Hello,

We are a toy brand that sells only online. For next season we want a cat-eared, remote-controlled robot for children of six and up. It should look as if it runs on tracks and on water. The child fills a tank on its back and touches its chest, and it wakes, talks, sings and drives. It must wake only when there is water in the tank. We expect to sell 100,000 a year. It is a mid-priced gift, so cost matters, but a return costs us more than a screw.

The robot drives on hard indoor floors at 0.12 m/s or more, and turns its head under power at least 40 degrees each way. The head's nod, the ears and the arms may be set by hand, but must stay where they are put. It should stand on a 10 degree slope with the tank full. The tank takes at least 30 ml.

It runs at 6 V on ordinary shop-bought cells, for two hours of driving per set. Our handset sends at 27 MHz and should reach it at 10 m.

Our gift box is 210 mm wide, 170 mm deep and 270 mm high inside; you may pose the robot to suit. With cells but no water it should weigh under 700 g. The boxed robot must survive a 1 m drop. Children will twist the head and force the arms, and neither may break it. EN 71 and IEC 62115 apply.

The maker is a plastics moulder with a hand assembly line. It has no two-colour moulding. Our returns bench has cross-head screwdrivers and little time, so motors and boards must come out without cutting or prising.

Regards,
Product manager

The designer's answer:

**What the brief asks of it**

I size for the heaviest case allowed: 700 g plus 40 g of water, so 0.74 kg or 7.3 N. The loads that break toys are the others: a twisted head, a jammed wheel and a dropped parcel. Anything a child can force must therefore slip or meet a solid stop. At 100,000 a year, moulds pay for themselves on every plastic piece, and hand work is what to save.

**Tracks that do not turn**

Real rubber tracks would suit the look. With 100 mm of track on the floor and 91 mm between their centre lines, the drag in turning is about 0.6 × 7.3 × 100 / 4 = 110 mN m. That is 1.2 N per track, or 18 mN m at a sprocket of 15 mm radius, before any belt friction. They also add sprockets and rollers, collect hair and come off.

I mould the tracks into two hollow pods and hide a 30 mm wheel with a TPE tyre in each. A castor under the front of the body is the third support. The moulded tracks clear the floor by 2 to 3 mm and run flat to about 50 mm before and behind the middle. If the robot rocks, they catch it.

**Two motors, 81 to 1**

One motor with a one-way clutch could drive forward but steer only in reverse, which is poor remote control. Each pod gets its own 130-size motor.

- Four spur stages, 8:32, 10:30, 10:26 and 10:26, give 81:1. At about 7,700 rpm under load the wheel turns at 95 rpm, and π × 30 × 95 / 60 = 149 mm/s.
- The motor gives 0.7 mN m in use. With about a third lost in the gears, 0.7 × 81 × 0.65 = 37 mN m per wheel, or 4.9 N of push from both.
- Rolling should take about a tenth of the weight, 0.7 N. Grip at a friction of 0.6 cannot pass 4.4 N, so the tyres slip before the motors labour.
- A jammed wheel is the worst case. The drivers limit each motor to 0.43 A, which gives 70 mN m at the wheel. On the last gear, of 6.5 mm pitch radius, that is 10.8 N. Over 2 mm of common face, module 0.5 and a form factor of about 0.3, the root sees some 35 MPa, which acetal, with a yield of about 65 MPa, stands for short spells.

The three middle gears of each drive run on 2 mm steel pins held at both ends, in a two-part acetal case. The axle is headed steel, 3 mm thick, in plain greased bores.

**Where the cells go**

Two motors at 0.25 A and about 0.1 A for the rest make 0.6 A. AAA cells give perhaps 0.8 Ah at that drain, or 1.3 hours, which is too little. Four C cells would weigh about 270 g and break the mass limit. Four AA cells give about 1.5 Ah, or 2.5 hours.

Laid flat side by side they need 59 by 50 mm, nearly the whole 61 by 67 mm base, with no room for the castor. Standing two by two they take a bay 34 mm square. The door below hooks in at the front and closes with one captive M2.5 screw into a brass insert. A resettable fuse sits directly on the plus tag, ahead of every wire.

**Water next to electronics**

A tank formed by the torso itself would rely on a screwed seam to stay dry. I use a separate tank of two clear ABS pieces, welded by ultrasound and screwed to the torso from inside. Inside it is about 49 by 23 mm and 38 mm deep to the line. Less its sloping corners and bosses, that is about 40 ml.

A float switch would add a moving part that lime can jam. Two nickel-plated brass pins, 9 mm apart, sense the water instead. Each has an O-ring squeezed by 23%, and the torso's wall holds the pins in. The water carries only a signal. The chest's touch sensor is a coil spring that presses on the back of the chest plate.

**A head that a child will twist**

A spur train would need about five stages for this ratio, and only the motor's own drag would hold the head. A 30:1 worm and two 3:1 stages give 270:1. The worm's lead angle is atan(1.57 / 15.7) = 5.7 degrees, low enough for acetal on acetal to hold without a brake.

But the worm cannot yield, so a forced head would strip the gears: 10 N at its side is 480 mN m, or 64 N on the last gear's teeth. A spring-loaded toothed clutch in the neck is therefore set to slip at 35 mN m, about 0.7 N at the side of the head. Ribs in the torso stop the head at 47 degrees each way, and a leaf switch finds the centre.

**Joints posed by hand**

The nod turns on two trunnions with O-rings, from 18 degrees back to 6 forward. The ears rub on foam rings and give 20 degrees each way, so a knock can turn them before it snaps them. Each shoulder has a twelve-sided peg in an acetal spring. An arm of about 25 g with its weight 50 mm out needs 12 mN m; I expect the spring to hold about 30. The elbows use O-rings.

**Shells, colours and tools**

Shells are ABS, 1.7 to 2.0 mm thick on body and head and 1.6 mm on arms and neck. They split so that bosses and ribs draw straight out with the core. Without two-colour moulding, each blue or silver area on the shells is its own piece, bonded on: chest plate, ear tips, ear discs, palm discs, wrist bands and drum strip.

Gears, wheels and gear cases are acetal for low friction. The visor is black polycarbonate, with a polystyrene diffuser behind it. The cap is polypropylene, which lets its shallow thread strip off the core. Contacts are stamped steel, nickel plated for soldering.

**Wires, assembly and the returns bench**

The drives, castor, battery box and loudspeaker go in first, and the base halves close round the pods. Leads rise through the waist to the main board in the chest. The eye lead passes down the hollow neck. The board has seven sockets, no two alike, so leads are hard to mix up. Of the shells, the torso closes last, over the neck and the arms.

The 49 tapping screws all have cross recesses. Four open the torso and four the head. The drives come out once the torso, the base and the pods are open.

**Verdicts**

- Speed 0.12 m/s: met on fresh cells, 0.149 m/s. As they run down the motor must keep 7,700 × 0.12 / 0.149 = 6,200 rpm, which is to be tested.
- Head 40 degrees each way: met, 47.
- Poses stay put: to be tested; the friction values are estimates.
- 10 degree slope: by calculation it does not tip. Rocking onto the tracks adds up to 6 degrees. With the weight taken as 100 mm up, its line moves 29 mm, and the tracks reach 50. The weight may thus sit 21 mm behind the middle; the cells lie at 4.5 mm, the wheel motors at 7, and a full tank shifts the whole by only 2. There is no brake, so it is to be tested whether the drag of gears and motor holds 7.3 × sin 10° × 15 / 2 = 9.5 mN m at each wheel.
- Tank 30 ml: met, about 40. Wakes only with water: to be tested, above all with soft water. Waking at a touch, talking and singing: to be tested.
- 6 V: met. Two hours: to be tested, 2.5 expected.
- 27 MHz at 10 m: to be tested; the receiver's coil is tuned on each board.
- Box: met. Height is at most 242 mm with ears upright, depth about 150 mm, and width about 180 mm with elbows straight. Swung out, the elbows would not fit.
- Under 700 g: met on the budget of 564 g with cells. The pieces may add about 50 g, which still fits.
- 1 m drop, forced joints, EN 71 and IEC 62115: to be tested.
- Motors and boards out with a screwdriver: met. The tank is welded and the trim is bonded, so those are replaced as units.
- Cost: not costed.

The trade-offs are mine. The castor housing clears the floor by only 2 mm, so rugs are out. The castor may not trail on very slippery floors, with friction below about 0.17. Polished floors are hard floors too, so this stays open: the fork needs more trail or an easier swivel. There are no wheel encoders, so dances are timed and will wander. The gearboxes and the slide switch are not sealed against a spill. With the switch below the tank I can't leave it so: before release it needs a rubber boot, and the drives a splash guard.

design.py (build123d, millimetres) builds the pieces and their assembly, and ends with product, the parts list, where each made piece names the folder of its shop programs. Its other words: bodies: what moves as one, the first standing still; joins: how the copies of a body hold; joints: a tree, each at 0 in the pose drawn; stops: copies that meet at the end of a range; couples: gears, screws, belts and cables; rolls: how it runs on the floor; cables: drawn only; order: each copy with the way it comes from, and how far; show: about six seconds of the product at work; along: threaded on before the wire is fixed; bends: pressed aside as the other moves; yearly: how many are made in a year; spec: the ratings, loads, sizes and flows of such a product; drives: what moves each axis; tools: tool points with their payload. Part 1 of 4:

FILE: design.py
"""Cat-eared remote control toy robot with a water tank. It faces -y; its left is +x."""
from functools import cache
from math import acos, asin, atan2, copysign, cos, degrees, hypot, pi, radians, sin, sqrt, tan

from build123d import *


# ---- Moulding and fastening
WALL, THIN = 2.0, 1.6  # main shells; arms, neck and inner cases
DRAFT, RIB_DRAFT = 1.0, 0.6
LIP, REBATE, LIP_H = (1.02, 1.94), 0.94, 1.2  # half lap along the seams, from the outside
PLAY = 0.1
BIG = dict(d=2.6, length=8, head=4.9, high=2.2, pilot=2.0, hole=2.8, boss=5.2)  # tapping screw 2.6 x 8
SMALL = dict(d=2.2, length=6.5, head=4.2, high=1.8, pilot=1.7, hole=2.4, boss=4.4)  # tapping screw 2.2 x 6.5
LONG = SMALL | dict(length=8)  # tapping screw 2.2 x 8
STRONG = BIG | dict(length=12)  # tapping screw 2.6 x 12
SEAT = 1.6  # plastic under a screw's head
WIRE_D, SUPPLY_WIRE_D, AERIAL_D = 0.8, 1.0, 1.2  # AWG 28, 26 and 24, insulated
LEAD_IN = 0.3  # chamfer at the mouth of a small bore
PIN, PIN_BORE, PIN_SEAT, PIN_SLIP = 2.0, 2.1, 1.94, 2.06  # pins: running bore, press seat, slip seat

# ---- Pose
HEAD_TILT = 16  # tipped back from level
SHOULDER_POSE = {1: 17, -1: 47}  # raised from hanging: left, right
ELBOW_POSE = {1: 27, -1: -7}  # swung outward
EAR_POSE = {1: 0, -1: 8}  # pricked up

# ---- Base: (y, z, corner radius)
BASE_X, BASE_LOW, BASE_TOP, BASE_EDGE = 30.5, 11, 75.4, 3
DRUM = [(6, 75.5, 0), (-14.5, 75.1, 3), (-27.5, 58, 60), (-36, 39, 45), (-35.6, 17, 11), (-25, 11.5, 10), (6, 10.9, 0)]
RUMP = [(-6, 10.9, 0), (31, 11.5, 3), (31, 57, 3), (19, 75.1, 3), (-6, 75.5, 0)]
RUMP_Y, RUMP_CREASE = 31, 43
BASE_SCREWS, BASE_JOINT = [(24, 19.2), (-24, 19.2)], -9
WAIST_X, WAIST_Y, WAIST_Z = 16, (-7, 13), 77.9  # neck that the torso closes round
WAIST_SCREWS, WAIST_JOINT = [(17.3, 82.4), (-17.3, 82.4)], -6  # they draw the chest against tubes on the waist
STRIP = [(9.8, 74.8, 0), (9.8, 56, 1), (18.5, 51.3, 1.5), (18.5, 14.5, 1)]  # (x, z)
STRIP_T, STRIP_PEGS = 1.1, [(0, 62), (15, 27), (-15, 27)]
SLOTS, SLOT_H = [(41.4, 17), (36, 20), (30.6, 22)], 2.6  # (z, length)
SWITCH_Z, SWITCH_RECESS, SWITCH_FLOOR = 51.5, (11, 8), 28
SWITCH_BODY, SWITCH_TRAVEL = (11, 5.6, 4.4), 3

# ---- Loudspeaker
SPEAKER_D = 28  # outside diameter
SPEAKER_H = 5  # depth over all
SPEAKER_RIM = 2  # width of the gasket on the rim
SPEAKER_RIM_H = 0.6  # gasket thickness
SPEAKER_TRAY = 2.6  # basket depth, rim to floor
SPEAKER_FLOOR = 22  # diameter of the basket's floor
SPEAKER_CUP = 13.5  # magnet cup diameter
SPEAKER_VENT = 2.2  # vents in the floor
SPEAKER_Y, SPEAKER_Z, SPEAKER_EDGE, CLAMP_X = -28.4, 38.5, SPEAKER_RIM_H + 0.5, 20

# ---- Battery bay for four AA cells (IEC LR6), standing two by two
CELL_D, CELL_L, CELL_PITCH = 14.3, 50.3, 14.8
BAY_Y, BAY_HALF, BAY_LOW, BAY_ROOF = 4.5, 17, 12.9, 66.8
BAY_FLANGE, DOOR_SCREW_Y, DOOR_HOOK_X = (26.5, 13.3, 15), 24.4, 13
DOOR_LOW, DOOR_TOP = 11.1, 12.8
DOOR_SCREW = dict(d=2.5, pitch=0.45, length=8, head=5, high=2.1, waist=1.8, thread=3)  # captive screw M2.5 x 8
DOOR_BOSS, INSERT_D, INSERT_L = 7, 3.5, 4
FUSE_BODY, FUSE_LEAD, FUSE_PITCH = (10, 7.4, 3), 0.5, 5.1  # radial resettable fuse
CONTACT_T, CONTACT_W, CONTACT_R, CONTACT_END = 0.3, 7, 0.3, 11
STAKE_X, STAKE_D, TAG_ROOT, TAG_L = 1.5, 1.5, 0.9, 4
CELL_SPRING = (4.8, 0.4, BAY_ROOF - DOOR_TOP - 2 * CONTACT_T - CELL_L)  # outside, wire, fitted length
CELL_SPRING_FREE = 7  # presses a cell of 49.2 to 50.5 with 2.8 to 4.1 N

# ---- Castor
CASTOR_Y, CASTOR_R, CASTOR_LOW, CASTOR_TOP, CASTOR_WING = -23, 10, 2, 21.4, 14
CASTOR_DECK, FORK_TOP, FORK_HUB, THRUST_D, THRUST_Z = 11.4, 11, 4.6, 3.2, 14.4  # the load stands on the small thrust collar
CASTOR_PIN, CASTOR_PIN_Z = (10, 3.6, 0.8), 20.3  # length, head, its height; under the head
ROLLER_D, ROLLER_W, TRAIL = 8.6, 4.4, 3.6

# ---- Pods: x from the seam; outlines (y, z, corner radius), front and rear alike
POD_X, POD_IN, POD_OUT, POD_FACE = 45.5, -14.9, 15, 1.7
POD = [(50, 4.2, 8), (60.5, 17, 14), (64.2, 33, 6), (35.5, 69.5, 4)]
TREAD = [(0, 3), (54, 3), (62.5, 10), (62.8, 25)]
TREAD_HALF, RIB_PITCH, RIB_H = 11.5, 3, 0.6
PANEL, PANEL_X = [(41.5, 6.5, 4), (52.5, 29, 6), (45.5, 37, 4)], 18.3
FIELD = [(39, 8.7, 2), (49.8, 29, 4), (44.3, 34.8, 2)]
ARCH = [(22.5, 1, 0), (16, 25.3, 3), (0, 28.6, 40)]
HEX_AT, HEX, HEX_X = (32.5, 23.7), (12.8, 7.8, 9.2), 21.3
GROOVE = [(55, 27, 0), (52, 36, 0), (33.5, 66, 0)]
GROOVE_Z, VENT = 49.5, [(15.5, 49.5, 0), (11.3, 60.3, 0)]
POD_SCREWS, POD_JOINT = [(38, 53.6), (47, 22.6), (-21, 55), (-28, 22.6)], 2
SPIGOT, SPIGOT_END, SPIGOT_HOOK = 12.5, -26.6, 2.8  # holds the pod in the base and the motor in the pod

# ---- Wheel drives, 81:1
MODULE, SHIFT, BACKLASH = 0.5, 0.4, 0.1
STAGES = [(8, 32), (10, 30), (10, 26), (10, 26)]
WHEEL_D, RIM_D, WHEEL_W, WHEEL_X, AXLE_Y, AXLE_D, TRAIN_LEAN = 30, 25.6, 6, 41, 26, 3, 30
TRAIN = [sum(MODULE * (a + b) / 2 for a, b in STAGES[k:]) for k in range(5)]  # from the axle: motor, three clusters, axle
GEAR_W, GEAR_STEP, GEAR_LOW, CASE_ROOF, CASE_EAR_T = 1.9, 2.25, 1.9, 11.1, 1.2
GEAR_PIN = (-2.1, 11.9)  # from, to; pressed to the floor of its socket in the plate
GATE_R, GATE_D, GATE_SINK = 2.9, 1.6, 0.5  # a gear's gate lies in a dimple
GEAR_SEAT, POST_R = 4.2, 4.7  # it rides on a seat inside that dimple's track, or on two posts outside it
AXLE_COLLAR = (3.8, 0.8)  # the axle gear is pressed against it
CASE_EARS, CASE_PEGS, CASE_PEG_H = [(24, 14), (24, -14)], [(17.5, 12.2), (30.5, -12.2)], 3
MOTOR_D, MOTOR_FLATS, MOTOR_L, MOTOR_BOSS, MOTOR_SHAFT, MOTOR_TAG = 20.1, 15.1, 25, 6.1, 9, 6.6  # 130 can

# ---- Torso: y from its seam; outlines (x, z, corner radius)
TORSO_Y, CHEST_Y, BACK_Y, CHEST_CROWN, TORSO_EDGE = 3, -21, 18, 260, 7.5
TORSO = [(38, 75.6, 9), (44.6, 96, 70), (45.5, 133, 9)]
TORSO_X, COLLAR_X, COLLAR_TOP = 45.5, 30.6, 137.8
TORSO_SCREWS, TORSO_JOINT = [(28.5, 127), (-28.5, 127), (29, 84), (-29, 84)], -4
BIB, BIB_T = [(14.5, 91.8, 20), (28.2, 109, 45), (31, 126, 50), (31, 145, 0)], 1.5
BIB_PEGS, BIB_BEVEL, TOUCH_Z = [(22, 122), (-22, 122), (0, 99)], (2.6, 0.9), 117
SHOULDER_Z, SHOULDER_RANGE, SHOULDER_RING = 119, (-30, 120), (24, 0.8)  # ring round the hub: diameter, height

# ---- Main board and aerial, in the torso: (x, z)
BOARD_Y, BOARD_T, BOARD_MID = -12.6, 1.2, 105
BOARD = [(-25, 85.8), (25, 85.8), (25, 87.6), (36, 87.6), (36, 106.8), (24, 106.8), (24, 125.5), (-7.5, 125.5), (-7.5, 100.4), (-25, 100.4)]
BOARD_SCREWS, BOARD_POSTS = [(-20.5, 96.5), (20.5, 112)], [(-3.8, 88), (21, 88.4), (34, 99.8)]  # the posts bear the push on the sockets
JST = {"XH": (2.5, 7), "PH": (2, 6), "ZH": (1.5, 4.5)}  # pitch, height
SOCKETS = {  # (x, z, series, poles), no two alike: a low row for the base's leads, and a wing beside the head drive
    "battery": (2.6, 89.9, "XH", 2), "left motor": (12.6, 89.9, "PH", 2), "right motor": (-18.5, 89.9, "PH", 3), "speaker": (-9.4, 89.9, "ZH", 2),
    "head drive": (29.5, 103.2, "PH", 4), "eyes": (29.5, 96.8, "ZH", 3), "water": (29.5, 91, "ZH", 4)}
AERIAL, AERIAL_CLIPS, AERIAL_FLOOR = (-5.4, 98.6), [(40.2, -7, 98), (36.9, -7, 85.5)], (-13, 78.8)  # clips (x, y, z); (y, z) across the floor

# ---- Tank
TANK = [(17, 72, 5), (26, 79, 8), (27.5, 123, 4)]
TANK_BACK, TANK_TOP, TANK_WALL, FILLER_Y = 45, 123, 2, 32
FILLER_D, FILLER_PITCH, FILLER_TOP, CAP_D, CAP_LOW, CAP_TOP, SEAL_T = 21, 3, 134, 26, 124, 136.8, 1.2
THREAD_Z, THREAD_H, CAP_BORE = 126.4, 0.52, 22.3
SEAL_D, SEAL_BORE, LEVEL_Z = 22.1, 15.6, 112
TANK_SCREWS, TANK_PEGS, ELECTRODES = [(16, 89), (-16, 89)], [(21, 116), (-21, 116)], [(4.5, 87), (-4.5, 87)]
ELECTRODE_L, ELECTRODE_COLLAR, ELECTRODE_TAIL, ELECTRODE_CUP = 9, (5, 0.8), 3.5, (1, 2)  # tail with a solder cup
ELECTRODE_RING, ELECTRODE_GLAND = (2, 1.5), (4.3, 2)  # O-ring, squeezed by 23%; its room: diameter, depth
ELECTRODE_BOSS, ELECTRODE_SLOT = 5.2, 3.8  # from the collar; the torso's slot is narrower than the collar
WELD_BEAD = (0.5, 0.4)  # energy director for the ultrasonic weld: foot, height
TANK_LUGS = [(19.8, 122.6, 6.8, FILLER_Y, TANK_BACK - 2.5), (11, 74.7, 4.6, TANK_BACK - 6.5, TANK_BACK - 0.4)]  # (x, z, diameter, from, to)
TANK_RIB_X, TANK_RIB_Z, TANK_RIB = 10, (88.5, 92.5, 96.5), (7, 1.2, 0.5)  # length, width, height

# ---- Head drive, 270:1
WORM_TEETH, WORM_R, WORM_L, HEAD_STAGE = 30, 2.5, (5.5, 16), (10, 30)
HEAD_MESH = MODULE * sum(HEAD_STAGE) / 2
IDLER = (-HEAD_MESH, 0)
WORM_WHEEL = (IDLER[0] - HEAD_MESH * cos(radians(25)), -HEAD_MESH * sin(radians(25)))
HEAD_MOTOR = (WORM_WHEEL[0] + 11, WORM_WHEEL[1] + MODULE * WORM_TEETH / 2 + WORM_R, 106.2)
TUB_LOW, TUB_STEP, DECK_Z, LID_TOP = 94.6, 102.2, 116.4, 124.6
HEAD_CASE_SCREWS, HEAD_CASE_TABS = [(11.5, -7.2), (-22, 11.8)], [(28, 110.5), (-29, 97.5)]
TAB_Y, CLUTCH_Z, CLUTCH_SQUARE, CLUTCH_TOP = -3.4, 125.4, 10.6, 134.4
SPRING_D, SPRING_WIRE, SPRING_FREE = 6.8, 0.6, 10
LEAF_SWITCH, LEAF_BODY, LEAF_X = (15.4, 0), (4.6, 4.6, 5), 15.1  # marks the head's centre; x of its blade
LEAF, LEAF_GAP, LEAF_FIXED, LEAF_DOME = (0.15, 2.4, 10.2), 0.3, 7.5, 0.8  # blade: thickness, width, root to dome
CAM_LIFT, CAM_W, CAM_FLANK = 1, 1.6, 30  # closes the switch within 6 degrees of the centre

# ---- Neck
NECK_FLANGE, NECK_R, JOURNAL_R, NECK_LOW, SHELF_Z, TURN_RANGE = 2.3, 14, 11, 126.4, (129.9, 131.9), 47
TURN_LUG = (16.5, 7)  # reach, width
TILT_Z, BARREL_R, BARREL_X, BARREL_BACK, POST_X = 168, 16, 15.5, 4, 13
TRUNNION_D, SADDLE_X, SADDLE_Z, TILT_RANGE, TILT_LUG = 8.5, 18.6, 8, (-18, 6), 15.5
TILT_RING, TILT_RING_X = (6, 1.5), 18.9  # O-ring, squeezed by a sixth
NECK_SCREWS = [(8, TILT_Z), (-8, TILT_Z)]
NECK_PEGS, NECK_PEG_H = [(11, 138), (-11, 138)], 2.5  # keep the halves of the journal in line

# ---- Head: origin on the tilt axis
HEAD_X, HEAD_LOW, HEAD_TOP, HEAD_FULL = 48, -26.6, 45.5, 4
FACE_Y, FACE_Z, FACE_R, FACE_EDGE, NAPE_Y = -32, 7, (215, 105), 7, 29
VISOR = [(0, -9.9, 150), (35.2, -7.4, 5), (36.4, 28, 1), (31.4, 32.8, 1), (16.3, 33.3, 0.8), (9.8, 28.2, 0.8)]
VISOR_SINK, VISOR_BACK, VISOR_FLANGE = 0.4, 3.4, [(30, -11.3, 3), (38.2, -8.5, 3), (38.2, 30, 2)]
EYE_X, EYE_Z, EYE_R, EYE_W, EYE_GAP = 15.2, 10.2, 8.5, 2, 1.4
EYE_BOARD, EYE_BOARD_Y, EYE_SCREW_X, DIFFUSER_Y = (64, 18, 1), -20.5, 28.5, -25.4
EYE_SOCKET = (21.5, 5, "ZH", 3)  # on the board's back
RECESS_X, RECESS_Z, RECESS_Y = 21, (-18, 19.5), 6.8
HEAD_SCREWS, HEAD_JOINT = [(26.5, 36.4), (-26.5, 36.4), (31, -15.4), (-31, -15.4)], -11
CHIN_Y = -20.5

# ---- Ears: (y, z, corner radius) about the disc, x from the head's side
EAR_Z, EAR_H, EAR_WALL, TIP_T = 8.4, 6.6, 2.3, 1.1
EAR_PEG, EAR_RANGE, EAR_LUG = 7.6, 20, (9.7, 12.2, 4)  # lug: from, to, width
EAR_PAD, EAR_PAD_SEAT = (19, 11, 3), 2.15  # foam ring: outside, bore, thickness
EAR = [(-15.5, -14, 13), (13.5, -14.5, 12), (26, 25, 150), (30.6, 51, 10), (28.8, 60, 2.2), (11.5, 43.5, 70), (-15.8, 9, 8)]
EAR_WEB = [(-11.5, -11, 10), (11, -11.5, 10), (22.5, 25, 60), (24, 38, 3), (20.8, 44, 1.2), (8, 30, 50), (-11.2, 3.5, 11)]
TIP_LINE, DISC_D = [(2, 32.5), (27, 26)], 19
BLADE, HOOK_H = (3.6, 6.4, 11.8), 2.4  # T peg of the hands, hooks of the ears: thickness, shank, head

# ---- Arms
HUB_BACK = 0.5  # room for the torso's ring
HUB_R, HUB_X, ARM_R, ARM_DROP, ARM_L, ELBOW_BEND = 10.5, 2.6, 8, 61, 30, 74
PEG_D, FLANGE_D, FLANGE_T, FLANGE_X, LUG_R = 10, 13, 2.8, -3, 11
DETENT_X, DETENT_W, DETENT_SET = -12.8, 6.6, 0.25  # holds about 30 mN m
ELBOW_RANGE, ELBOW_SEAT, COLLAR = (-12, 45), 9, (9.8, 14.2)
ELBOW_RING, ELBOW_GAP, ELBOW_LUG = (10, 2), 1.7, (12, -6.5, 0.5)  # O-ring and its gap; lug: reach, from, to
FOREARM = [(-13.5, 2.4), (-12, 6.8), (-8, 11), (0, 15), (12, 18.8), (24, 20.6), (34, 20.95), (41, 20.75)]  # (along, radius)
FOREARM_SCREWS, LOBE = [(12, -5), (30, 0)], 0.15
WRIST, BAND_R, BAND_FROM, BAND_TAB, BAND_T = 41, 21.05, 34, 28.5, 1.3
HAND_R, HAND_H, PALM_R, PALM_H, PALM_DISC = 19.4, 4.6, (15.6, 12.6), 15, 14.5
FINGER_AT, FINGER_D, FINGER_H = 14.8, 9.6, 24


# ======== Drawing aids ========

def lean(height, angle=DRAFT):
    return abs(height) * tan(radians(angle))


def level(axis, h):
    """The sketch plane square to an axis: (y, z) along x, (x, z) along y, (x, y) along z."""
    return {"x": Plane.YZ.offset(h), "y": Plane.XZ.offset(-h), "z": Plane.XY.offset(h)}[axis]


def facing(axis, at, h, way=1):
    """A place on an axis whose z points one way along it."""
    across, along = ((0, 1, 0) if axis == "x" else (1, 0, 0)), Vector(*(way * float(axis == k) for k in "xyz"))
    return Plane(level(axis, h).from_local_coords(at), across, along).location


def both(half):
    """An outline that is alike on both sides, from its right half."""
    return [*half, *[(-u, v, r) for u, v, r in reversed(half) if u]]


def rect(u0, u1, v0, v1, r=0):
    return [(u0, v0, r), (u1, v0, r), (u1, v1, r), (u0, v1, r)]


def outline(corners, inset=0):
    """A polygon of (u, v, corner radius), drawn in by inset."""
    points = [Vector(u, v) for u, v, _ in corners]
    turn = copysign(1, sum(a.cross(b).Z for a, b in zip(points, points[1:] + points[:1])))
    bends = []
    for k, (point, (_, _, r)) in enumerate(zip(points, corners)):
        a, b = (point - points[k - 1]).normalized(), (points[(k + 1) % len(points)] - point).normalized()
        point += Vector(-a.Y - b.Y, a.X + b.X) * (turn * inset / (1 + a.dot(b)))
        r = r and max(r - inset * copysign(1, turn * a.cross(b).Z), 0.3)
        half = acos(a.dot(b)) / 2
        bends.append((point - a * r * tan(half), r and point + (b - a).normalized() * r * (1 / cos(half) - 1), point + b * r * tan(half)))
    edges = []
    for (start, middle, end), following in zip(bends, bends[1:] + bends[:1]):
        if start != end:
            edges.append(Edge.make_three_point_arc(start, middle, end))
        edges.append(Edge.make_line(end, following[0]))
    return Face(Wire(edges))


def lofted(axis, sections, ruled=True):
    """A solid through (height, flat face) sections."""
    return Solid.make_loft([level(axis, h) * face.outer_wire() for h, face in sections], ruled)


def prism(corners, axis, *steps):
    """An outline carried along an axis through (height, inset) steps."""
    return lofted(axis, [(h, outline(corners, inset)) for h, inset in steps])


def rib(corners, axis, root, tip, angle=RIB_DRAFT):
    """An outline that has its size at the tip and thickens toward the root."""
    return prism(corners, axis, (root, -lean(tip - root, angle)), (tip, 0))


def slab(corners, axis, h0, h1):
    return Solid.extrude(level(axis, h0) * outline(corners), level(axis, h1).origin - level(axis, h0).origin)


def block(x0, x1, y0, y1, z0, z1):
    return slab(rect(x0, x1, y0, y1), "z", z0, z1)


def rod(axis, at, h0, h1, d, angle=0):
    """A cylinder from h0 to h1; with an angle it has its diameter at h1 and widens toward h0."""
    start, end = level(axis, h0).from_local_coords(at), level(axis, h1).from_local_coords(at)
    plane = Plane(start, z_dir=end - start)
    if angle:
        return Solid.make_cone(d / 2 + copysign(lean(h1 - h0, angle), angle), d / 2, abs(h1 - h0), plane)
    return Solid.make_cylinder(d / 2, abs(h1 - h0), plane)


def turned(profile, axis="z", at=(0, 0)):
    """A profile of (radius, height, corner radius) revolved about an axis."""
    origin, way = level(axis, 0).from_local_coords(at), Vector(*(float(axis == k) for k in "xyz"))
    across = Vector(0, 0, 1) if axis != "z" else Vector(1, 0, 0)
    return Solid.revolve(Plane(origin, across, across.cross(way)) * outline([(*p, 0)[:3] for p in profile]), 360, Axis(origin, way))


def coned(profile, axis="z", at=(0, 0)):
    """As turned, for a mould that parts through the axis: every shoulder slopes by 3 degrees."""
    points = [[*p, 0][:3] for p in profile]
    for a, b, p, q in zip(profile, profile[1:], points, points[1:]):
        if a[1] == b[1]:
            (q if b[0] > a[0] else p)[1] += (b[0] - a[0]) * tan(radians(3))
    return turned(points, axis, at)


def half(shape, axis, side, h=0):
    """What lies on one side of a plane."""
    return shape & slab(rect(-300, 300, -300, 300), axis, h, h + 300 * side)


def cut(*shapes):
    add(shapes, mode=Mode.SUBTRACT)


def grow(*shapes, within=None):
    """Adds bosses and ribs, each trimmed to a skin if one is given."""
    add([shape & within if within else shape for shape in shapes])


def band(face_at, axis, h0, h1, outer, inner):
    """The strip between two insets of an outline."""
    ring = Face(face_at(outer).outer_wire(), [face_at(inner).outer_wire()])
    return Solid.extrude(level(axis, h0) * ring, level(axis, h1).origin - level(axis, h0).origin)


def lip(face_at, axis, toward):
    return band(face_at, axis, 0, toward * LIP_H, *LIP)


def rebate(face_at, axis, toward):
    return band(face_at, axis, -toward, toward * (LIP_H + 0.2), REBATE, WALL + 0.4)


def boss(axis, at, root, joint, screw=BIG):
    return rod(axis, at, root, joint, screw["boss"], RIB_DRAFT)


def tie(axis, at, wall, root, tip, width):
    """A rib from a boss to the wall beside it."""
    side = (Vector(wall) - Vector(at)).normalized().rotate(Axis.Z, 90) * (width / 2)
    return rib([(*tuple(Vector(p) + side * k)[:2], 0) for p, k in ((at, -1), (wall, -1), (wall, 1), (at, 1))], axis, root, tip)


def pilot(axis, at, floor, joint, screw=BIG):
    """The cored hole that a tapping screw cuts into, with its lead-in."""
    way, r = copysign(1, floor - joint), screw["pilot"] / 2 + 0.02
    return turned([(0, joint), (r + 0.3, joint), (r, joint + way * 0.3), (r - lean(floor - joint, RIB_DRAFT), floor), (0, floor)], axis, at)


def well(axis, at, mouth, joint, screw=BIG):
    """The tube in which a screw's head sinks to the joint."""
    return rod(axis, at, mouth, joint, screw["head"] + 2.4, RIB_DRAFT)


def well_bore(axis, at, mouth, joint, screw=BIG):
    return rod(axis, at, mouth, joint + copysign(SEAT, mouth - joint), screw["head"] + 0.3, RIB_DRAFT)


def clearance(axis, at, h0, h1, screw=BIG):
    return rod(axis, at, h0, h1, screw["hole"])


def eased_bore(at, mouth, end, d):
    """A hole along z with a lead-in at its mouth."""
    r, way = d / 2, copysign(LEAD_IN, end - mouth)
    return turned([(0, mouth), (r + LEAD_IN, mouth), (r, mouth + way), (r, end), (0, end)], "z", at)


def gate_dimple(z, r=GATE_R):
    """Sinks the gate's stub below a gear's running face."""
    return rod("z", (r, 0), z, z + GATE_SINK, GATE_D, 10)


def seam_hole(z, x0, x1, d, side):
    """A hole along x, half in each shell; it runs straight out through the seam's lip."""
    return [rod("x", (0, z), x0, x1, d), block(*sorted((x0, x1)), 0, -3 * side, z - d / 2, z + d / 2)]


def o_ring(bore, cord):
    return Part([Solid.make_torus((bore + cord) / 2, cord / 2)])


def blade(root, shoulder):
    """A T peg along z. It hangs from root; its head hooks behind a wall at shoulder."""
    thick, shank, head = BLADE
    tee = both([(head / 2, shoulder - HOOK_H, 0), (head / 2, shoulder, 0), (shank / 2, shoulder, 0), (shank / 2, root, 0)])
    return slab(tee, "x", -thick, thick) & rib(rect(-thick / 2, thick / 2, -head, head), "z", root, shoulder - HOOK_H)


def blade_windows(top, shoulder):
    """The mould reaches the T peg's hooks through these."""
    thick, shank, head = BLADE
    return [prism(rect(-thick / 2 - 0.3, thick / 2 + 0.3, s * (shank / 2 - 0.1), s * (head / 2 + 0.2)), "z", (shoulder, 0),
                  (top, -lean(top - shoulder, RIB_DRAFT))) for s in (1, -1)]


def teeth(count, shift, backlash=BACKLASH):
    """An involute gear outline, 20 degrees, with a tooth on +x."""
    pitch, pressure = MODULE * count / 2, radians(20)
    base, root, tip = pitch * cos(pressure), pitch - MODULE * (1.25 - shift), pitch + MODULE * min(1 + shift, 1.15)
    involute = lambda a: tan(a) - a
    spread = lambda r: (pi / 2 + 2 * shift * tan(pressure) - backlash / 2 / MODULE) / count + involute(pressure) - involute(acos(base / max(r, base)))
    at = lambda k, side, r: Vector(r, 0).rotate(Axis.Z, degrees(2 * pi * k / count + side * spread(r)))
    start, edges = max(root, base), []
    for k in range(count):
        for side in (-1, 1):
            edges.append(Edge.make_three_point_arc(*(at(k, side, r) for r in (start, (start + tip) / 2, tip))))
            if start > root:
                edges.append(Edge.make_line(at(k, side, root), at(k, side, start)))
        edges += [Edge.make_line(at(k, -1, tip), at(k, 1, tip)), Edge.make_line(at(k, 1, root), at(k + 1, -1, root))]
    face = Face(Wire(edges))
    return face if face.normal_at().Z > 0 else -face


def toothing(count, shift, z0, z1, backlash=BACKLASH):
    return Solid.extrude(Pos(0, 0, z0) * teeth(count, shift, backlash), (0, 0, z1 - z0))


def meshed(angle, count, bearing, other):
    """The angle of a gear of other teeth that lies at bearing from one of count teeth and meshes with it."""
    return bearing + 180 - (180 - (bearing - angle) * count) / other


def mirrored(shape):
    with BuildPart() as part:
        mirror(shape, Plane.YZ)
    return part.part


# ======== Centre base ========

MOTOR_AT = (AXLE_Y - TRAIN[0] * sin(radians(TRAIN_LEAN)), WHEEL_D / 2 + TRAIN[0] * cos(radians(TRAIN_LEAN)))
SPIGOT_SQUARE = rect(MOTOR_AT[0] - SPIGOT, MOTOR_AT[0] + SPIGOT, MOTOR_AT[1] - SPIGOT, MOTOR_AT[1] + SPIGOT, 2)
CELLS = [(s * CELL_PITCH / 2, BAY_Y + t * CELL_PITCH / 2) for s, t in ((1, -1), (-1, -1), (1, 1), (-1, 1))]


def base_seam(inset):
    return outline(rect(-BASE_X, BASE_X, BASE_LOW, BASE_TOP, BASE_EDGE), inset)


@cache
def base_skin(side, inset=0):
    """The drum (side -1) or the rump (side 1)."""
    with BuildPart() as skin:
        with BuildSketch(Plane.YZ):
            add(outline(DRUM if side < 0 else RUMP, inset))
        extrude(amount=BASE_X + 2, both=True)
        add(prism(rect(-BASE_X, BASE_X, -20, 100), "y", (-8 * side, inset - lean(8, RIB_DRAFT)), (40 * side, inset + lean(40, RIB_DRAFT))),
            mode=Mode.INTERSECT)
        split(bisect_by=Plane.XZ, keep=Keep.TOP if side < 0 else Keep.BOTTOM)
        flanks = skin.faces().sort_by(Axis.X)
        fillet([e for f in (flanks[0], flanks[-1]) for e in f.edges() if abs(e.center().Y) > 0.1], BASE_EDGE - 0.1 - inset)
    return skin.part


def waist(side, inset=0):
    """The neck on top of the base; at inset 0 with its flange."""
    end = WAIST_Y[side > 0] - side * inset
    if inset:
        return prism(rect(inset - WAIST_X, WAIST_X - inset, BASE_TOP - 4, WAIST_Z + 4), "y", (-side * 2, 0), (end, lean(end)))
    shape = both([(WAIST_X, BASE_TOP - 1.2, 0), (WAIST_X, WAIST_Z, 0), (WAIST_X + 3, WAIST_Z, 0), (WAIST_X + 3, WAIST_Z + THIN, 0)])
    return prism(shape, "y", (0, 0), (end, lean(end, RIB_DRAFT)))


def base_notches(side):
    """Openings that run out at the seam: for the pods' spigots, the battery door and the castor."""
    y, z = MOTOR_AT
    end, door = y + side * (SPIGOT + PLAY), BAY_Y + side * (BAY_HALF + 0.2)
    notches = [rib(rect(s * (BASE_X - 5), s * (BASE_X + 2), z - SPIGOT - PLAY / 2, z + SPIGOT + PLAY / 2), "y", -2 * side, end) for s in (1, -1)]
    notches += [rib(rect(-BAY_HALF - 0.2, BAY_HALF + 0.2, BASE_LOW - 2, BASE_LOW + 4), "y", -2 * side, door), waist(side, THIN)]
    if side > 0:
        return [*notches, block(-4.7, 4.7, door - 1, DOOR_SCREW_Y + DOOR_BOSS / 2 + 0.3, BASE_LOW - 2, BASE_LOW + 4)]
    return [*notches, slab(castor_plan(-PLAY, 3), "z", BASE_LOW - 2, CASTOR_TOP + PLAY)]


def castor_plan(inset, past=0):
    r, back = CASTOR_R - inset, BAY_Y - BAY_HALF - 0.2 + past
    return [(r, back, 0), (-r, back, 0), (-r, CASTOR_Y - r, r - 0.05), (r, CASTOR_Y - r, r - 0.05)]


def drum_slots():
    return [prism(rect(-n / 2, n / 2, z - SLOT_H / 2, z + SLOT_H / 2, SLOT_H / 2 - 0.1), "y", (-30, 0.1), (-40, -0.1)) for z, n in SLOTS]


def strip_holes():
    return [rod("y", at, -40, -18, 2.6) & base_skin(-1, -STRIP_T) for at in STRIP_PEGS]


def make_base_front():
    speaker, rim = (0, SPEAKER_Z), SPEAKER_Y + 1.0
    with BuildPart() as part:
        add(base_skin(-1))
        cut(base_skin(-1, WALL))
        grow(waist(-1), lip(base_seam, "y", 1))
        inside = base_skin(-1, WALL / 2)
        grow(rod("y", speaker, -40, rim, SPEAKER_D + 2.4, DRAFT) - rod("y", speaker, -40, rim, SPEAKER_D - 2.4, -DRAFT), within=inside)
        cut(rod("y", speaker, SPEAKER_Y, rim + 1, SPEAKER_D + 0.2))
        for s in (1, -1):
            grow(boss("y", (s * CLAMP_X, SPEAKER_Z), -40, rim, SMALL), within=inside)
            cut(pilot("y", (s * CLAMP_X, SPEAKER_Z), -33.4, rim, SMALL))
            for z, end in ((CASTOR_TOP - THIN - 0.1 - 1.2, -25), (CASTOR_TOP + 0.2, -17)):  # rails for the castor's wings
                grow(rib(rect(s * (CASTOR_R + 1.2), s * (CASTOR_WING + 2), z, z + 1.2), "y", -40, end), within=inside)
            grow(rib(rect(s * (CASTOR_WING + 0.6), s * (CASTOR_WING + 1.7), BASE_LOW, CASTOR_TOP + 0.8), "y", -40, -17.2), within=inside)  # ties them to the floor
        for x, z in WAIST_SCREWS:
            grow(rod("y", (x, z), 0, WAIST_JOINT, STRONG["boss"], RIB_DRAFT), rib(rect(x - 1.2, x + 1.2, WAIST_Z + 1, z), "y", 0, WAIST_JOINT))
            cut(rod("y", (x, z), 0, WAIST_JOINT, STRONG["hole"], RIB_DRAFT))
        grow(*(boss("y", at, -40, BASE_JOINT) for at in BASE_SCREWS),
             *(tie("y", at, (copysign(BASE_X, at[0]), at[1]), -40, BASE_JOINT, 2) for at in BASE_SCREWS), within=inside)
        cut(*(pilot("y", at, -30.5, BASE_JOINT) for at in BASE_SCREWS))
        cut(*base_notches(-1), *drum_slots(), *strip_holes())
    return part.part


def switch_recess():
    w, h = SWITCH_RECESS
    return [rib(rect(-w / 2, w / 2, SWITCH_Z - h / 2, SWITCH_Z + h / 2, 0.6), "y", RUMP_Y + 1, SWITCH_FLOOR, 2),
            block(-3.6, 3.6, SWITCH_FLOOR - THIN, RUMP_Y, SWITCH_Z - 1.8, SWITCH_Z + 1.8)]


def make_base_rear():
    w, h, deep = SWITCH_BODY
    seat = SWITCH_FLOOR - THIN
    with BuildPart() as part:
        add(base_skin(1))
        cut(base_skin(1, WALL))
        grow(waist(1))
        cut(rebate(base_seam, "y", 1))
        grow(*(well("y", at, RUMP_Y - 1, BASE_JOINT) for at in BASE_SCREWS))
        grow(*(tie("y", at, (copysign(BASE_X, at[0]), at[1]), RUMP_Y, 2, 5.6) for at in BASE_SCREWS), within=base_skin(1, WALL / 2))
        grow(rib(rect(-w / 2 - 1.5, w / 2 + 1.5, SWITCH_Z - 5.3, SWITCH_Z + 5.3, 1), "y", RUMP_Y, seat), within=base_skin(1, WALL / 2))
        grow(rib(rect(-w / 2 - 1.3, w / 2 + 1.3, SWITCH_Z - h / 2 - 1.3, SWITCH_Z + h / 2 + 1.3), "y", seat, seat - 2.6))
        cut(block(-w / 2 - PLAY, w / 2 + PLAY, seat - 3, seat, SWITCH_Z - h / 2 - PLAY, SWITCH_Z + h / 2 + PLAY), *switch_recess())
        cut(slab([(RUMP_Y - 0.4, RUMP_CREASE, 0), (RUMP_Y + 0.4, RUMP_CREASE - 1, 0), (RUMP_Y + 0.4, RUMP_CREASE + 1, 0)], "x", 3.5 - BASE_X,
                 BASE_X - 3.5))
        for at in BASE_SCREWS:
            cut(well_bore("y", at, RUMP_Y + 1, BASE_JOINT), clearance("y", at, BASE_JOINT, BASE_JOINT + 2))
        cut(*base_notches(1))
    return part.part


def strip_skin(out, reach=22):
    return Solid.extrude(level("x", -reach) * outline(DRUM, -out), (2 * reach, 0, 0))


def make_drum_strip():
    with BuildPart() as part:
        add(strip_skin(STRIP_T))
        cut(strip_skin(0.03))
        add(prism(both(STRIP), "y", (-10, 0), (-40, lean(30, RIB_DRAFT))), mode=Mode.INTERSECT)
        for at in STRIP_PEGS:
            grow((rod("y", at, -40, -18, 2.5) & strip_skin(STRIP_T / 2)) - strip_skin(-WALL + 0.2))
        cut(*drum_slots(), block(-CASTOR_R + 0.4, CASTOR_R - 0.4, -40, 0, 0, 18.4))
    return part.part


def make_speaker_clamp():
    """Along z; its ring presses the speaker's rim."""
    with BuildPart() as part:
        with BuildSketch():
            Circle(SPEAKER_D / 2)
            SlotCenterToCenter(2 * CLAMP_X, 6)
            Circle(SPEAKER_D / 2 - 2.2, mode=Mode.SUBTRACT)
            with GridLocations(2 * CLAMP_X, 1, 2, 1):
                Circle(SMALL["hole"] / 2, mode=Mode.SUBTRACT)
        extrude(amount=SEAT)
    return part.part


# ======== Battery bay ========

BAY_PLAN = rect(-BAY_HALF, BAY_HALF, BAY_Y - BAY_HALF, BAY_Y + BAY_HALF, 2.5)
CONTACT_SEATS = {  # where each strip lies; its spring, or a terminal's pad, lies along the seat's x
    "door": [Location((0, BAY_Y - CELL_PITCH / 2, DOOR_TOP)), Location((0, BAY_Y + CELL_PITCH / 2, DOOR_TOP), (0, 0, 180))],
    "roof": [Location((CELL_PITCH / 2, BAY_Y, BAY_ROOF), (180, 0, -90))],
    "terminals": [Location((0, BAY_Y + t * CELL_PITCH / 2, BAY_ROOF), (180, 0, 180)) for t in (-1, 1)],  # minus, plus
}
SPRING_SEATS = [seat * Pos(CELL_PITCH / 2, 0, CONTACT_T) for seat in (*CONTACT_SEATS["door"], *CONTACT_SEATS["roof"], CONTACT_SEATS["terminals"][0])]


def stake(staked):
    """A stud that holds a contact: as moulded, or with its head formed."""
    r, head_r, head_h = STAKE_D / 2 - 0.05, 1.15, 0.6
    if staked:
        return turned([(0, -0.5), (r, -0.5), (r, CONTACT_T), (head_r, CONTACT_T), (head_r, CONTACT_T + head_h), (0, CONTACT_T + head_h)])
    return rod("z", (0, 0), -0.5, CONTACT_T + head_h * (head_r / r) ** 2, 2 * r)


def stakes(seats, staked, places=(-STAKE_X, STAKE_X)):
    return [seat * Pos(x, 0, 0) * stake(staked) for seat in seats for x in places]


def bay_room(inset):
    return prism(BAY_PLAN, "z", (BAY_LOW, inset), (BAY_ROOF + THIN - inset, inset + lean(BAY_ROOF - BAY_LOW, 0.55)))


def hook_notches():
    return [block(s * DOOR_HOOK_X - 2.3, s * DOOR_HOOK_X + 2.3, BAY_Y - BAY_HALF - 1, BAY_Y - BAY_HALF + 3, BAY_LOW, BAY_LOW + 3.1) for s in (1, -1)]


INSERT_Z = DOOR_LOW + DOOR_SCREW["length"] - DOOR_SCREW["thread"]  # the undone thread lies free below it
TAG_X, TAG_Z, BAY_TOP = TAG_ROOT + CONTACT_R + CONTACT_T, BAY_ROOF + TAG_L - 0.8, BAY_ROOF + THIN


def door_screw_room():
    return rod("z", (0, DOOR_SCREW_Y), BAY_LOW, INSERT_Z, DOOR_SCREW["d"] + 0.3, RIB_DRAFT)


def make_battery_box(staked=True):
    wing, low, top = BAY_FLANGE
    with BuildPart() as part:
        add(bay_room(0))
        fillet(part.edges().group_by(Axis.Z)[-1], 1.4)
        grow(rib(rect(-1, 1, BAY_Y + BAY_HALF - 1.2, SWITCH_FLOOR - THIN - SWITCH_BODY[2] - PLAY), "z", BAY_LOW, SWITCH_Z + 1.5, 0.55))  # backs the slide switch
        grow(block(-wing, wing, BAY_Y - BAY_HALF + 3.5, BAY_Y + BAY_HALF - 1, low, top))
        grow(rod("z", (0, DOOR_SCREW_Y), BAY_LOW, INSERT_Z + INSERT_L + LEAD_IN, DOOR_BOSS, RIB_DRAFT))
        grow(rib(rect(-1, 4, CELLS[0][1] + 5, CELLS[0][1] + 6.2), "z", BAY_TOP - 0.5, TAG_Z + 1.2))  # parts the two tags
        cut(bay_room(1.5).moved(Pos(0, 0, 1.5 - THIN)), *hook_notches(), door_screw_room(),
            eased_bore((0, DOOR_SCREW_Y), INSERT_Z + INSERT_L + LEAD_IN, INSERT_Z, INSERT_D - 0.08))
        grow(*stakes(CONTACT_SEATS["roof"], staked), *stakes(CONTACT_SEATS["terminals"], staked, [STAKE_X]))
        for seat in CONTACT_SEATS["terminals"]:  # slots for the solder tags
            cut(seat * block(-TAG_ROOT - 1.3, -TAG_ROOT + 0.3, -CONTACT_W / 2 - 0.15, CONTACT_W / 2 + 0.15, -3, 1))
    return part.part


def door_hooks():
    front = BAY_Y - BAY_HALF
    hook = [(front + y, DOOR_TOP + z, 0) for y, z in ((1.3, -1), (1.3, 2.1), (-2.4, 2.1), (-2.4, 0.95), (-1.6, 0.6), (0, 0.6), (0, -1))]
    return [slab(hook, "x", s * DOOR_HOOK_X - 2, s * DOOR_HOOK_X + 2) for s in (1, -1)]


def make_battery_door(staked=True, eye=DOOR_SCREW["d"]):
    """Its eye is tapped: the screw is wound through it once, and then hangs there by its waist."""
    with BuildPart() as part:
        with BuildSketch(Plane.XY.offset(DOOR_LOW)):
            with Locations((0, BAY_Y)):
                RectangleRounded(2 * BAY_HALF, 2 * BAY_HALF, 0.8)
            with Locations((0, DOOR_SCREW_Y - 1)):
                RectangleRounded(9, DOOR_BOSS + 2.2, 1.5)
        extrude(amount=DOOR_TOP - DOOR_LOW)
        grow(rod("z", (0, DOOR_SCREW_Y), DOOR_TOP, BAY_LOW, DOOR_BOSS - 1))
        cut(eased_bore((0, DOOR_SCREW_Y), DOOR_LOW, BAY_LOW, eye))
        grow(*door_hooks(), *stakes(CONTACT_SEATS["door"], staked))
    return part.part


def make_bridge_contact():
    with BuildPart() as part:
        with BuildSketch():
            Rectangle(2 * CONTACT_END, CONTACT_W)
            with GridLocations(2 * STAKE_X, 1, 2, 1):
                Circle(STAKE_D / 2, mode=Mode.SUBTRACT)
        extrude(amount=CONTACT_T)
    return part.part


def make_terminal_contact():
    """A pad, and a solder tag that passes through the box's roof."""
    inner, outer = -TAG_ROOT - CONTACT_R, -TAG_ROOT - CONTACT_R - CONTACT_T
    with BuildPart() as part:
        add(slab([(CONTACT_END, 0, 0), (CONTACT_END, CONTACT_T, 0), (outer, CONTACT_T, CONTACT_R + CONTACT_T), (outer, -TAG_L, 0), (inner, -TAG_L, 0),
                  (inner, 0, CONTACT_R)], "y", -CONTACT_W / 2, CONTACT_W / 2))
        with Locations((STAKE_X, 0)):
            Hole(STAKE_D / 2)
    return part.part


def coil(d, wire, length):
    with BuildPart() as part:
        with BuildSketch():
            Circle(d / 2)
            Circle(d / 2 - wire, mode=Mode.SUBTRACT)
        extrude(amount=length)
    return part.part


def make_cell_spring():
    return coil(*CELL_SPRING)


# ======== Castor: origin on the swivel axis, at the floor ========

def make_castor_housing():
    plan = [(u, v - CASTOR_Y, r) for u, v, r in castor_plan(0.05)]
    collar, skirt, wing = BASE_LOW - 3.5, CASTOR_R - THIN, CASTOR_TOP - THIN
    with BuildPart() as part:
        add(turned([(skirt, CASTOR_LOW, 0), (CASTOR_R - 0.5, CASTOR_LOW, 1), (CASTOR_R - 0.42, collar), (CASTOR_R - 0.3, collar),
                    (CASTOR_R - 0.23, BASE_LOW + 0.5), (skirt, BASE_LOW + 0.5)]))
        grow(prism(plan, "z", (BASE_LOW + 0.4, lean(CASTOR_TOP - BASE_LOW, 0.8)), (CASTOR_TOP, 0)))
        grow(block(-CASTOR_WING, CASTOR_WING, -7, 7, wing, CASTOR_TOP))
        cut(rod("z", (0, 0), CASTOR_LOW - 1, CASTOR_DECK, 2 * skirt, RIB_DRAFT),
            prism(plan, "z", (CASTOR_DECK + THIN, THIN + 0.1), (CASTOR_TOP, THIN)))
        grow(rod("z", (0, 0), CASTOR_DECK + 0.5, THRUST_Z + THIN, FORK_HUB + 3.6, DRAFT), rod("z", (0, 0), THRUST_Z, CASTOR_PIN_Z - 0.2, 5, DRAFT))
        cut(rod("z", (0, 0), CASTOR_DECK - 1, THRUST_Z, FORK_HUB + 0.8, DRAFT), eased_bore((0, 0), CASTOR_PIN_Z - 0.2, THRUST_Z, PIN_BORE))
    return part.part


def make_castor_fork():
    top, gap, axle = FORK_TOP, ROLLER_W / 2 + 0.25, (TRAIL, ROLLER_D / 2)
    cheek = [(TRAIL - 2.3, 2.2, 1.6), (TRAIL + 2.3, 2.2, 1.6), (TRAIL + 2.5, top - 1, 0), (-4, top - 1, 0)]
    with BuildPart() as part:
        add(rod("z", (0, 0), top - THIN, top, 15))
        for s in (1, -1):
            grow(slab(cheek, "x", s * (gap - 1), s * (gap + 3)) & rib(rect(s * (gap + 0.1), s * (gap + 1.7), -9, 9), "z", top, 2))
        grow(rod("z", (0, 0), top, THRUST_Z - 0.4, FORK_HUB, DRAFT), rod("z", (0, 0), top, THRUST_Z, THRUST_D))
        cut(eased_bore((0, 0), THRUST_Z, CASTOR_PIN_Z - CASTOR_PIN[0], PIN_SEAT), rod("x", axle, -6, 6, PIN_SEAT))
    return part.part


def castor_pin_profile():
    r, (length, head, high) = PIN / 2, CASTOR_PIN
    return [(0, -length), (r - 0.2, -length), (r, 0.2 - length), (r, 0), (head / 2, 0), (head / 2, high - 0.3), (head / 2 - 0.3, high), (0, high)]


def make_castor_pin():
    """Origin under its head. It is pressed to the floor of the fork's hub and turns in the housing."""
    with BuildPart() as part:
        add(turned(castor_pin_profile()))
    return part.part


def make_castor_roller():
    with BuildPart() as part:
        Cylinder(ROLLER_D / 2, ROLLER_W)
        fillet(part.edges().filter_by(GeomType.CIRCLE), 1)
        Hole(PIN_BORE / 2)
    return part.part


# ======== Pods: the left one, origin on its seam at the floor ========

def pod_seam(inset):
    return outline(both(POD), inset)


@cache
def tread_outline(ribbed):
    """The track band's lower edge, closed inside the pod."""
    with BuildLine() as path:
        FilletPolyline(*TREAD, radius=9)
    line, points = path.wire(), []
    if not ribbed:
        return both([(*TREAD[1], 9), (*TREAD[2], 9), (*TREAD[3], 0), (TREAD[3][0] - 8, TREAD[3][1] + 4, 0)])
    for k in range(int(line.length / RIB_PITCH)):
        for along, out in ((0, -0.2), (0.5, RIB_H + 0.2)):
            at = (k + along) * RIB_PITCH / line.length
            way = line.tangent_at(at)
            points.append(line.position_at(at) + Vector(way.Y, -way.X) * out)
    return both([*((round(p.X, 4), p.Y, 0.9) for p in points[:-1]), (points[-1].X, points[-1].Y, 0), (TREAD[3][0] - 8, TREAD[3][1] + 4, 0)])


@cache
def pod_skin(side, inset=0):
    end = (POD_OUT if side > 0 else POD_IN) - side * inset * POD_FACE / WALL
    with BuildPart() as skin:
        add(prism(both(POD), "x", (0, inset), (end, inset + lean(end))))
        fillet(skin.faces().sort_by(Axis.X)[-1 if side > 0 else 0].edges(), 2.6 - inset)
    return skin.part


def tread(side, inset=0):
    end = side * (TREAD_HALF - inset)
    return prism(tread_outline(not inset), "x", (0, inset), (end, inset + lean(end, 0.7)))


def hexagon(s):
    (y, z), (long, short, high) = HEX_AT, HEX
    return [(s * y + u, z + v, 0.6) for u, v in ((long, 0), (short, high), (-short, high), (-long, 0), (-short, -high), (short, -high))]


def arch(inset):
    corners = both(ARCH)
    return prism(corners, "x", (POD_OUT - inset, 0.4 - inset), (PANEL_X + 1, -0.4 - inset))


def case_points(points):
    """(along the gear train, across it) as (y, z) in the pod."""
    a = radians(TRAIN_LEAN)
    return [(AXLE_Y - u * sin(a) - v * cos(a), WHEEL_D / 2 + u * cos(a) - v * sin(a)) for u, v in points]


@cache
def make_left_pod_outer():
    face, sunk = POD_OUT, PANEL_X - 0.6
    with BuildPart() as part:
        add(pod_skin(1))
        grow(tread(1))
        grow((prism(both(PANEL), "x", (face - 0.5, -2.2), (PANEL_X, 0)) & slab(both(POD), "x", 0, 30)
              & prism(both(POD), "x", (face - 2, 1.2), (PANEL_X + 1, 2.2))) - arch(0))
        cut(prism(both(FIELD), "x", (sunk, 0), (PANEL_X + 0.1, -0.1)) - arch(1.5))
        for s in (1, -1):
            grow(prism(hexagon(s), "x", (sunk, 0), (HEX_X, 2.9)))
        cut(pod_skin(1, WALL), tread(1, WALL), rebate(pod_seam, "x", 1) & block(-2, 3, -70, 70, 26, 75))
        cut(prism(both(FIELD), "x", (face - WALL - 0.5, -1), (sunk - WALL, 0)) - arch(WALL + 0.6).moved(Pos(-0.1, 0, 0)))
        for s in (1, -1):
            cut(prism(hexagon(s), "x", (sunk - WALL, 1.4), (HEX_X - WALL, 3.9)))
        frame = both(GROOVE)
        cut((slab(frame, "x", face - 0.7, face + 0.01) - prism(frame, "x", (face - 1, 1.2), (face + 1, 1.2))) & block(0, 30, -70, 70, 39.5, 70))
        cut(slab(frame, "x", face - 0.7, face + 0.01) & block(0, 30, -70, 70, GROOVE_Z - 0.8, GROOVE_Z + 0.8),
            slab(both(VENT), "x", face - 0.7, face + 1))
        roofs = (face, sunk, face, HEX_X)  # over each screw
        grow(*(boss("x", at, roof - 1, POD_JOINT) for at, roof in zip(POD_SCREWS, roofs)))
        cut(*(pilot("x", at, roof - WALL, POD_JOINT) for at, roof in zip(POD_SCREWS, roofs)))
    return part.part


def spigot(inset=0):
    return prism(SPIGOT_SQUARE, "x", (POD_IN + (WALL + 1 if inset else 1), inset),
                 (SPIGOT_END + min(inset, 1.5), inset + lean(SPIGOT_END - POD_IN, RIB_DRAFT)))


HOOK_X = POD_IN - WALL - 0.35  # the face of the hooks that lie inside the base's wall


def spigot_windows():
    y, z = MOTOR_AT
    return [prism(rect(y - 8.2, y + 8.2, z + s * (SPIGOT - 0.2), z + s * (SPIGOT + SPIGOT_HOOK + 0.2)), "x", (HOOK_X, 0),
                  (POD_IN + WALL + 0.5, -0.1)) for s in (1, -1)]


def wheel_slot():
    reach = sqrt((WHEEL_D / 2 + 1) ** 2 - (WHEEL_D / 2 - 6.6) ** 2)
    return rib(rect(AXLE_Y - reach, AXLE_Y + reach, -1, 6.7), "x", 2, WHEEL_X - POD_X - WHEEL_W / 2 - 1)

@cache
def make_left_pod_inner():
    y, z = MOTOR_AT
    with BuildPart() as part:
        add(pod_skin(-1))
        grow(tread(-1), spigot(), block(HOOK_X - THIN, HOOK_X, y - 8, y + 8, z - SPIGOT - SPIGOT_HOOK, z + SPIGOT + SPIGOT_HOOK))
        cut(pod_skin(-1, WALL), tread(-1, WALL), spigot(THIN), *spigot_windows(), wheel_slot())
        grow(lip(pod_seam, "x", 1) & block(-2, 3, -70, 70, 26.5, 75))
        with BuildSketch(level("x", SPIGOT_END - 1)):  # for the motor's rear bearing and tags
            with Locations(MOTOR_AT):
                SlotOverall(2 * MOTOR_TAG + 4.4, MOTOR_BOSS + 1, rotation=TRAIN_LEAN)
        extrude(amount=3, mode=Mode.SUBTRACT)
        for at in case_points(CASE_EARS):
            grow(boss("x", at, POD_IN + 1, 0))
            cut(pilot("x", at, POD_IN + WALL, 0))
        for at in POD_SCREWS:
            grow(well("x", at, POD_IN + 1, POD_JOINT))
            cut(well_bore("x", at, POD_IN - 1, POD_JOINT), clearance("x", at, POD_JOINT - 2, POD_JOINT))
    return part.part


def make_right_pod_outer():
    return mirrored(make_left_pod_outer())


def make_right_pod_inner():
    return mirrored(make_left_pod_inner())


# ======== Wheel drive: origin on the axle, x toward the motor, z outward ========

def gear_z(stage):
    return GEAR_LOW + stage * GEAR_STEP


CASE = [(-8.35, -7.5, 8.2), (TRAIN[2], -10.3, 20), (TRAIN[0] + 5.5, -10.3, 6), (TRAIN[0] + 5.5, 10.3, 6), (TRAIN[2], 10.3, 20), (-8.35, 7.5, 8.2)]


def can_outline(extra):
    """The 130 motor's can, flats toward y."""
    with BuildSketch() as can:
        Circle(MOTOR_D / 2 + extra)
        Rectangle(30, MOTOR_FLATS + 2 * extra, mode=Mode.INTERSECT)
    return can.face()


def motor_sleeve(extra):
    return Pos(TRAIN[0], 0) * Rot(0, 0, 90) * can_outline(extra)


def case_lugs():
    """Round the two pegs that hold cover and plate together until the pod's screws go in."""
    with BuildSketch() as lugs:
        for u, v in CASE_PEGS:
            SlotCenterPoint((u, v - copysign(0.6, v)), (u, v), 4.2)
    return lugs.sketch


def make_drive_plate():
    peg_top = THIN + CASE_PEG_H
    with BuildPart() as part:
        with BuildSketch():
            add(outline(CASE))
            add(motor_sleeve(1.6))
            add(case_lugs())
            with Locations((CASE_EARS[0][0], 0)):
                SlotCenterToCenter(2 * CASE_EARS[0][1], 6.4, rotation=90)
        extrude(amount=THIN)
        grow(lofted("z", [(-7, motor_sleeve(1.4)), (0, motor_sleeve(1.5))]), rod("z", (0, 0), -1.2, 0, 6),
             *(rod("z", (u, 0), 0, GEAR_PIN[0] - 0.9, 3.8, RIB_DRAFT) for u in TRAIN[1:4]))
        cut(lofted("z", [(-7, motor_sleeve(0.15)), (0, motor_sleeve(0.05))]))
        for stage in (1, 2, 3):  # the gears of the upper planes ride on pairs of posts
            grow(*(rod("z", (TRAIN[stage + 1], v), 1, gear_z(stage) - 0.15, 1.7, RIB_DRAFT) for v in (POST_R, -POST_R)))
        grow(rod("z", (TRAIN[1], 0), 1, GEAR_LOW - 0.15, GEAR_SEAT))
        grow(*(turned([(0, 1), (PIN / 2, 1), (PIN / 2, peg_top - LEAD_IN), (PIN / 2 - LEAD_IN, peg_top), (0, peg_top)], "z", at) for at in CASE_PEGS))
        cut(eased_bore((0, 0), THIN, -2, AXLE_D + 0.15), rod("z", (TRAIN[0], 0), -1, 2, MOTOR_BOSS + 0.1))
        cut(*(eased_bore((u, 0), GEAR_LOW - 0.15 if u == TRAIN[1] else THIN, GEAR_PIN[0], PIN_SEAT) for u in TRAIN[1:4]),
            *(clearance("z", at, -1, 2) for at in CASE_EARS))
    return part.part


def peg_holes():
    return [eased_bore(at, THIN, THIN + CASE_PEG_H, PIN_SEAT) for at in CASE_PEGS]


def make_drive_cover():
    roof = CASE_ROOF + 1.5
    with BuildPart() as part:
        add(prism(CASE, "z", (THIN, 0), (roof, lean(roof, RIB_DRAFT))))
        with BuildSketch(Plane.XY.offset(THIN)):
            with Locations((CASE_EARS[0][0], 0)):
                SlotCenterToCenter(2 * CASE_EARS[0][1], 6.4, rotation=90)
        extrude(amount=CASE_EAR_T)
        extrude(Pos(0, 0, THIN) * case_lugs(), CASE_PEG_H, taper=DRAFT)
        cut(prism(CASE, "z", (THIN, 1.3), (CASE_ROOF, 1.3 + lean(CASE_ROOF, RIB_DRAFT))))
        for stage in (1, 2, 3):
            end = gear_z(stage) + GEAR_W + 0.27
            grow(rod("z", (TRAIN[stage], 0), GEAR_PIN[1] + 1, end, 3.8, RIB_DRAFT))
            cut(eased_bore((TRAIN[stage], 0), end, GEAR_PIN[1] + PLAY, PIN_SLIP))
        cut(eased_bore((0, 0), CASE_ROOF, roof, AXLE_D + 0.15), *peg_holes(), *(clearance("z", at, 0, 4) for at in CASE_EARS))
    return part.part


def cluster(wheel, pinion):
    with BuildPart() as part:
        add(toothing(wheel, -SHIFT, 0, GEAR_W))
        add(toothing(pinion, SHIFT, GEAR_W, GEAR_STEP + GEAR_W + 0.15))
        cut(eased_bore((0, 0), 0, 6, PIN_BORE), gate_dimple(0))
    return part.part


def make_cluster_32():
    return cluster(STAGES[0][1], STAGES[1][0])


def make_cluster_30():
    return cluster(STAGES[1][1], STAGES[2][0])


def make_cluster_26():
    return cluster(STAGES[2][1], STAGES[3][0])


PINION_L = MOTOR_SHAFT - GEAR_LOW + 0.85


def make_motor_pinion():
    """Pressed on until the shaft meets the floor of its bore."""
    with BuildPart() as part:
        add(toothing(STAGES[0][0], SHIFT, 0, PINION_L))
        cut(eased_bore((0, 0), 0, MOTOR_SHAFT - GEAR_LOW, PIN_SEAT))
    return part.part


def make_axle_gear():
    with BuildPart() as part:
        add(toothing(STAGES[3][1], -SHIFT, 0, CASE_ROOF - 0.15 - gear_z(3)))
        cut(eased_bore((0, 0), 0, 6, AXLE_D - 0.08), gate_dimple(0))
    return part.part


WHEEL_FLOOR = 1  # of its blind bore, which stops the press
AXLE_SPAN = (WHEEL_X - POD_X - WHEEL_W / 2 + WHEEL_FLOOR, CASE_ROOF + 1.8)  # it stands out of the cover, to be backed when the wheel goes on


def axle_profile():
    r, (start, end), (collar, thick), seat = AXLE_D / 2, AXLE_SPAN, AXLE_COLLAR, gear_z(3)
    return [(0, start), (r - LEAD_IN, start), (r, start + LEAD_IN), (r, seat - thick), (collar / 2, seat - thick), (collar / 2, seat), (r, seat),
            (r, end - LEAD_IN), (r - LEAD_IN, end), (0, end)]


def make_axle():
    with BuildPart() as part:
        add(turned(axle_profile()))
    return part.part


def make_wheel():
    """Origin in the middle of its width."""
    r, w = RIM_D / 2, WHEEL_W / 2
    with BuildPart() as part:
        add(turned([(0, -w), (3, -w), (3.05, -0.8), (r - 1.55, -0.8), (r - 1.5, -w), (r + 0.9, -w), (r + 0.9, 0.9 - w), (r, 0.9 - w),
                    (r - 0.05, w - 0.3), (r - 0.35, w), (r - 1.5, w), (r - 1.55, 0.8), (3.05, 0.8), (3, w), (0, w)]))
        cut(eased_bore((0, 0), w, WHEEL_FLOOR - w, AXLE_D - 0.08))
    return part.part


def make_tyre():
    w = WHEEL_W / 2
    with BuildPart() as part:
        add(turned([(RIM_D / 2 - 0.35, 0.9 - w), (WHEEL_D / 2, 0.9 - w, 0.8), (WHEEL_D / 2, w, 0.8), (RIM_D / 2 - 0.35, w)]))
    return part.part


# ======== Torso: origin under the neck axis, at the floor ========

def torso_seam(inset):
    return outline(both(TORSO), inset)


def chest_crown(inset):
    return rod("z", (0, CHEST_Y + CHEST_CROWN), 60, 150, 2 * (CHEST_CROWN - inset))


@cache
def torso_skin(side, inset=0):
    end = CHEST_Y - 1 if side < 0 else BACK_Y - inset
    with BuildPart() as skin:
        add(prism(both(TORSO), "y", (0, inset), (end, inset + lean(end, 1.5))))
        if side < 0:
            add(chest_crown(inset), mode=Mode.INTERSECT)
        fillet(skin.faces().sort_by(Axis.Y)[0 if side < 0 else -1].edges(), TORSO_EDGE - inset)
    return skin.part


@cache
def yoke(inset):
    """The chest's middle, which rolls over the top to the neck; the chest plate lies on it."""
    top = COLLAR_TOP - BIB_T - inset
    with BuildPart() as skin:
        add(slab([(0, 80, 0), (0, top, 0), (CHEST_Y - 4, top - lean(CHEST_Y - 4, 1.5), 0), (CHEST_Y - 4, 80, 0)], "x", -40, 40))
        add(chest_crown(inset), mode=Mode.INTERSECT)
        fillet(skin.faces().sort_by(Axis.Y)[0].edges().sort_by(Axis.Z)[-1], 9.5 - inset)
    return skin.part


@cache
def collar(side, inset=0):
    shape = rect(-COLLAR_X, COLLAR_X, 118, COLLAR_TOP, 2.8)
    if side < 0:
        return yoke(inset) & prism(rect(-COLLAR_X, COLLAR_X, 118, 150), "y", (0, inset), (CHEST_Y - 2, inset + lean(CHEST_Y)))
    with BuildPart() as skin:
        add(prism(shape, "y", (0, inset), (BACK_Y - 0.4 - inset, inset + lean(BACK_Y))))
        fillet(skin.faces().sort_by(Axis.Y)[-1].edges(), 2.5 - inset)
    return skin.part
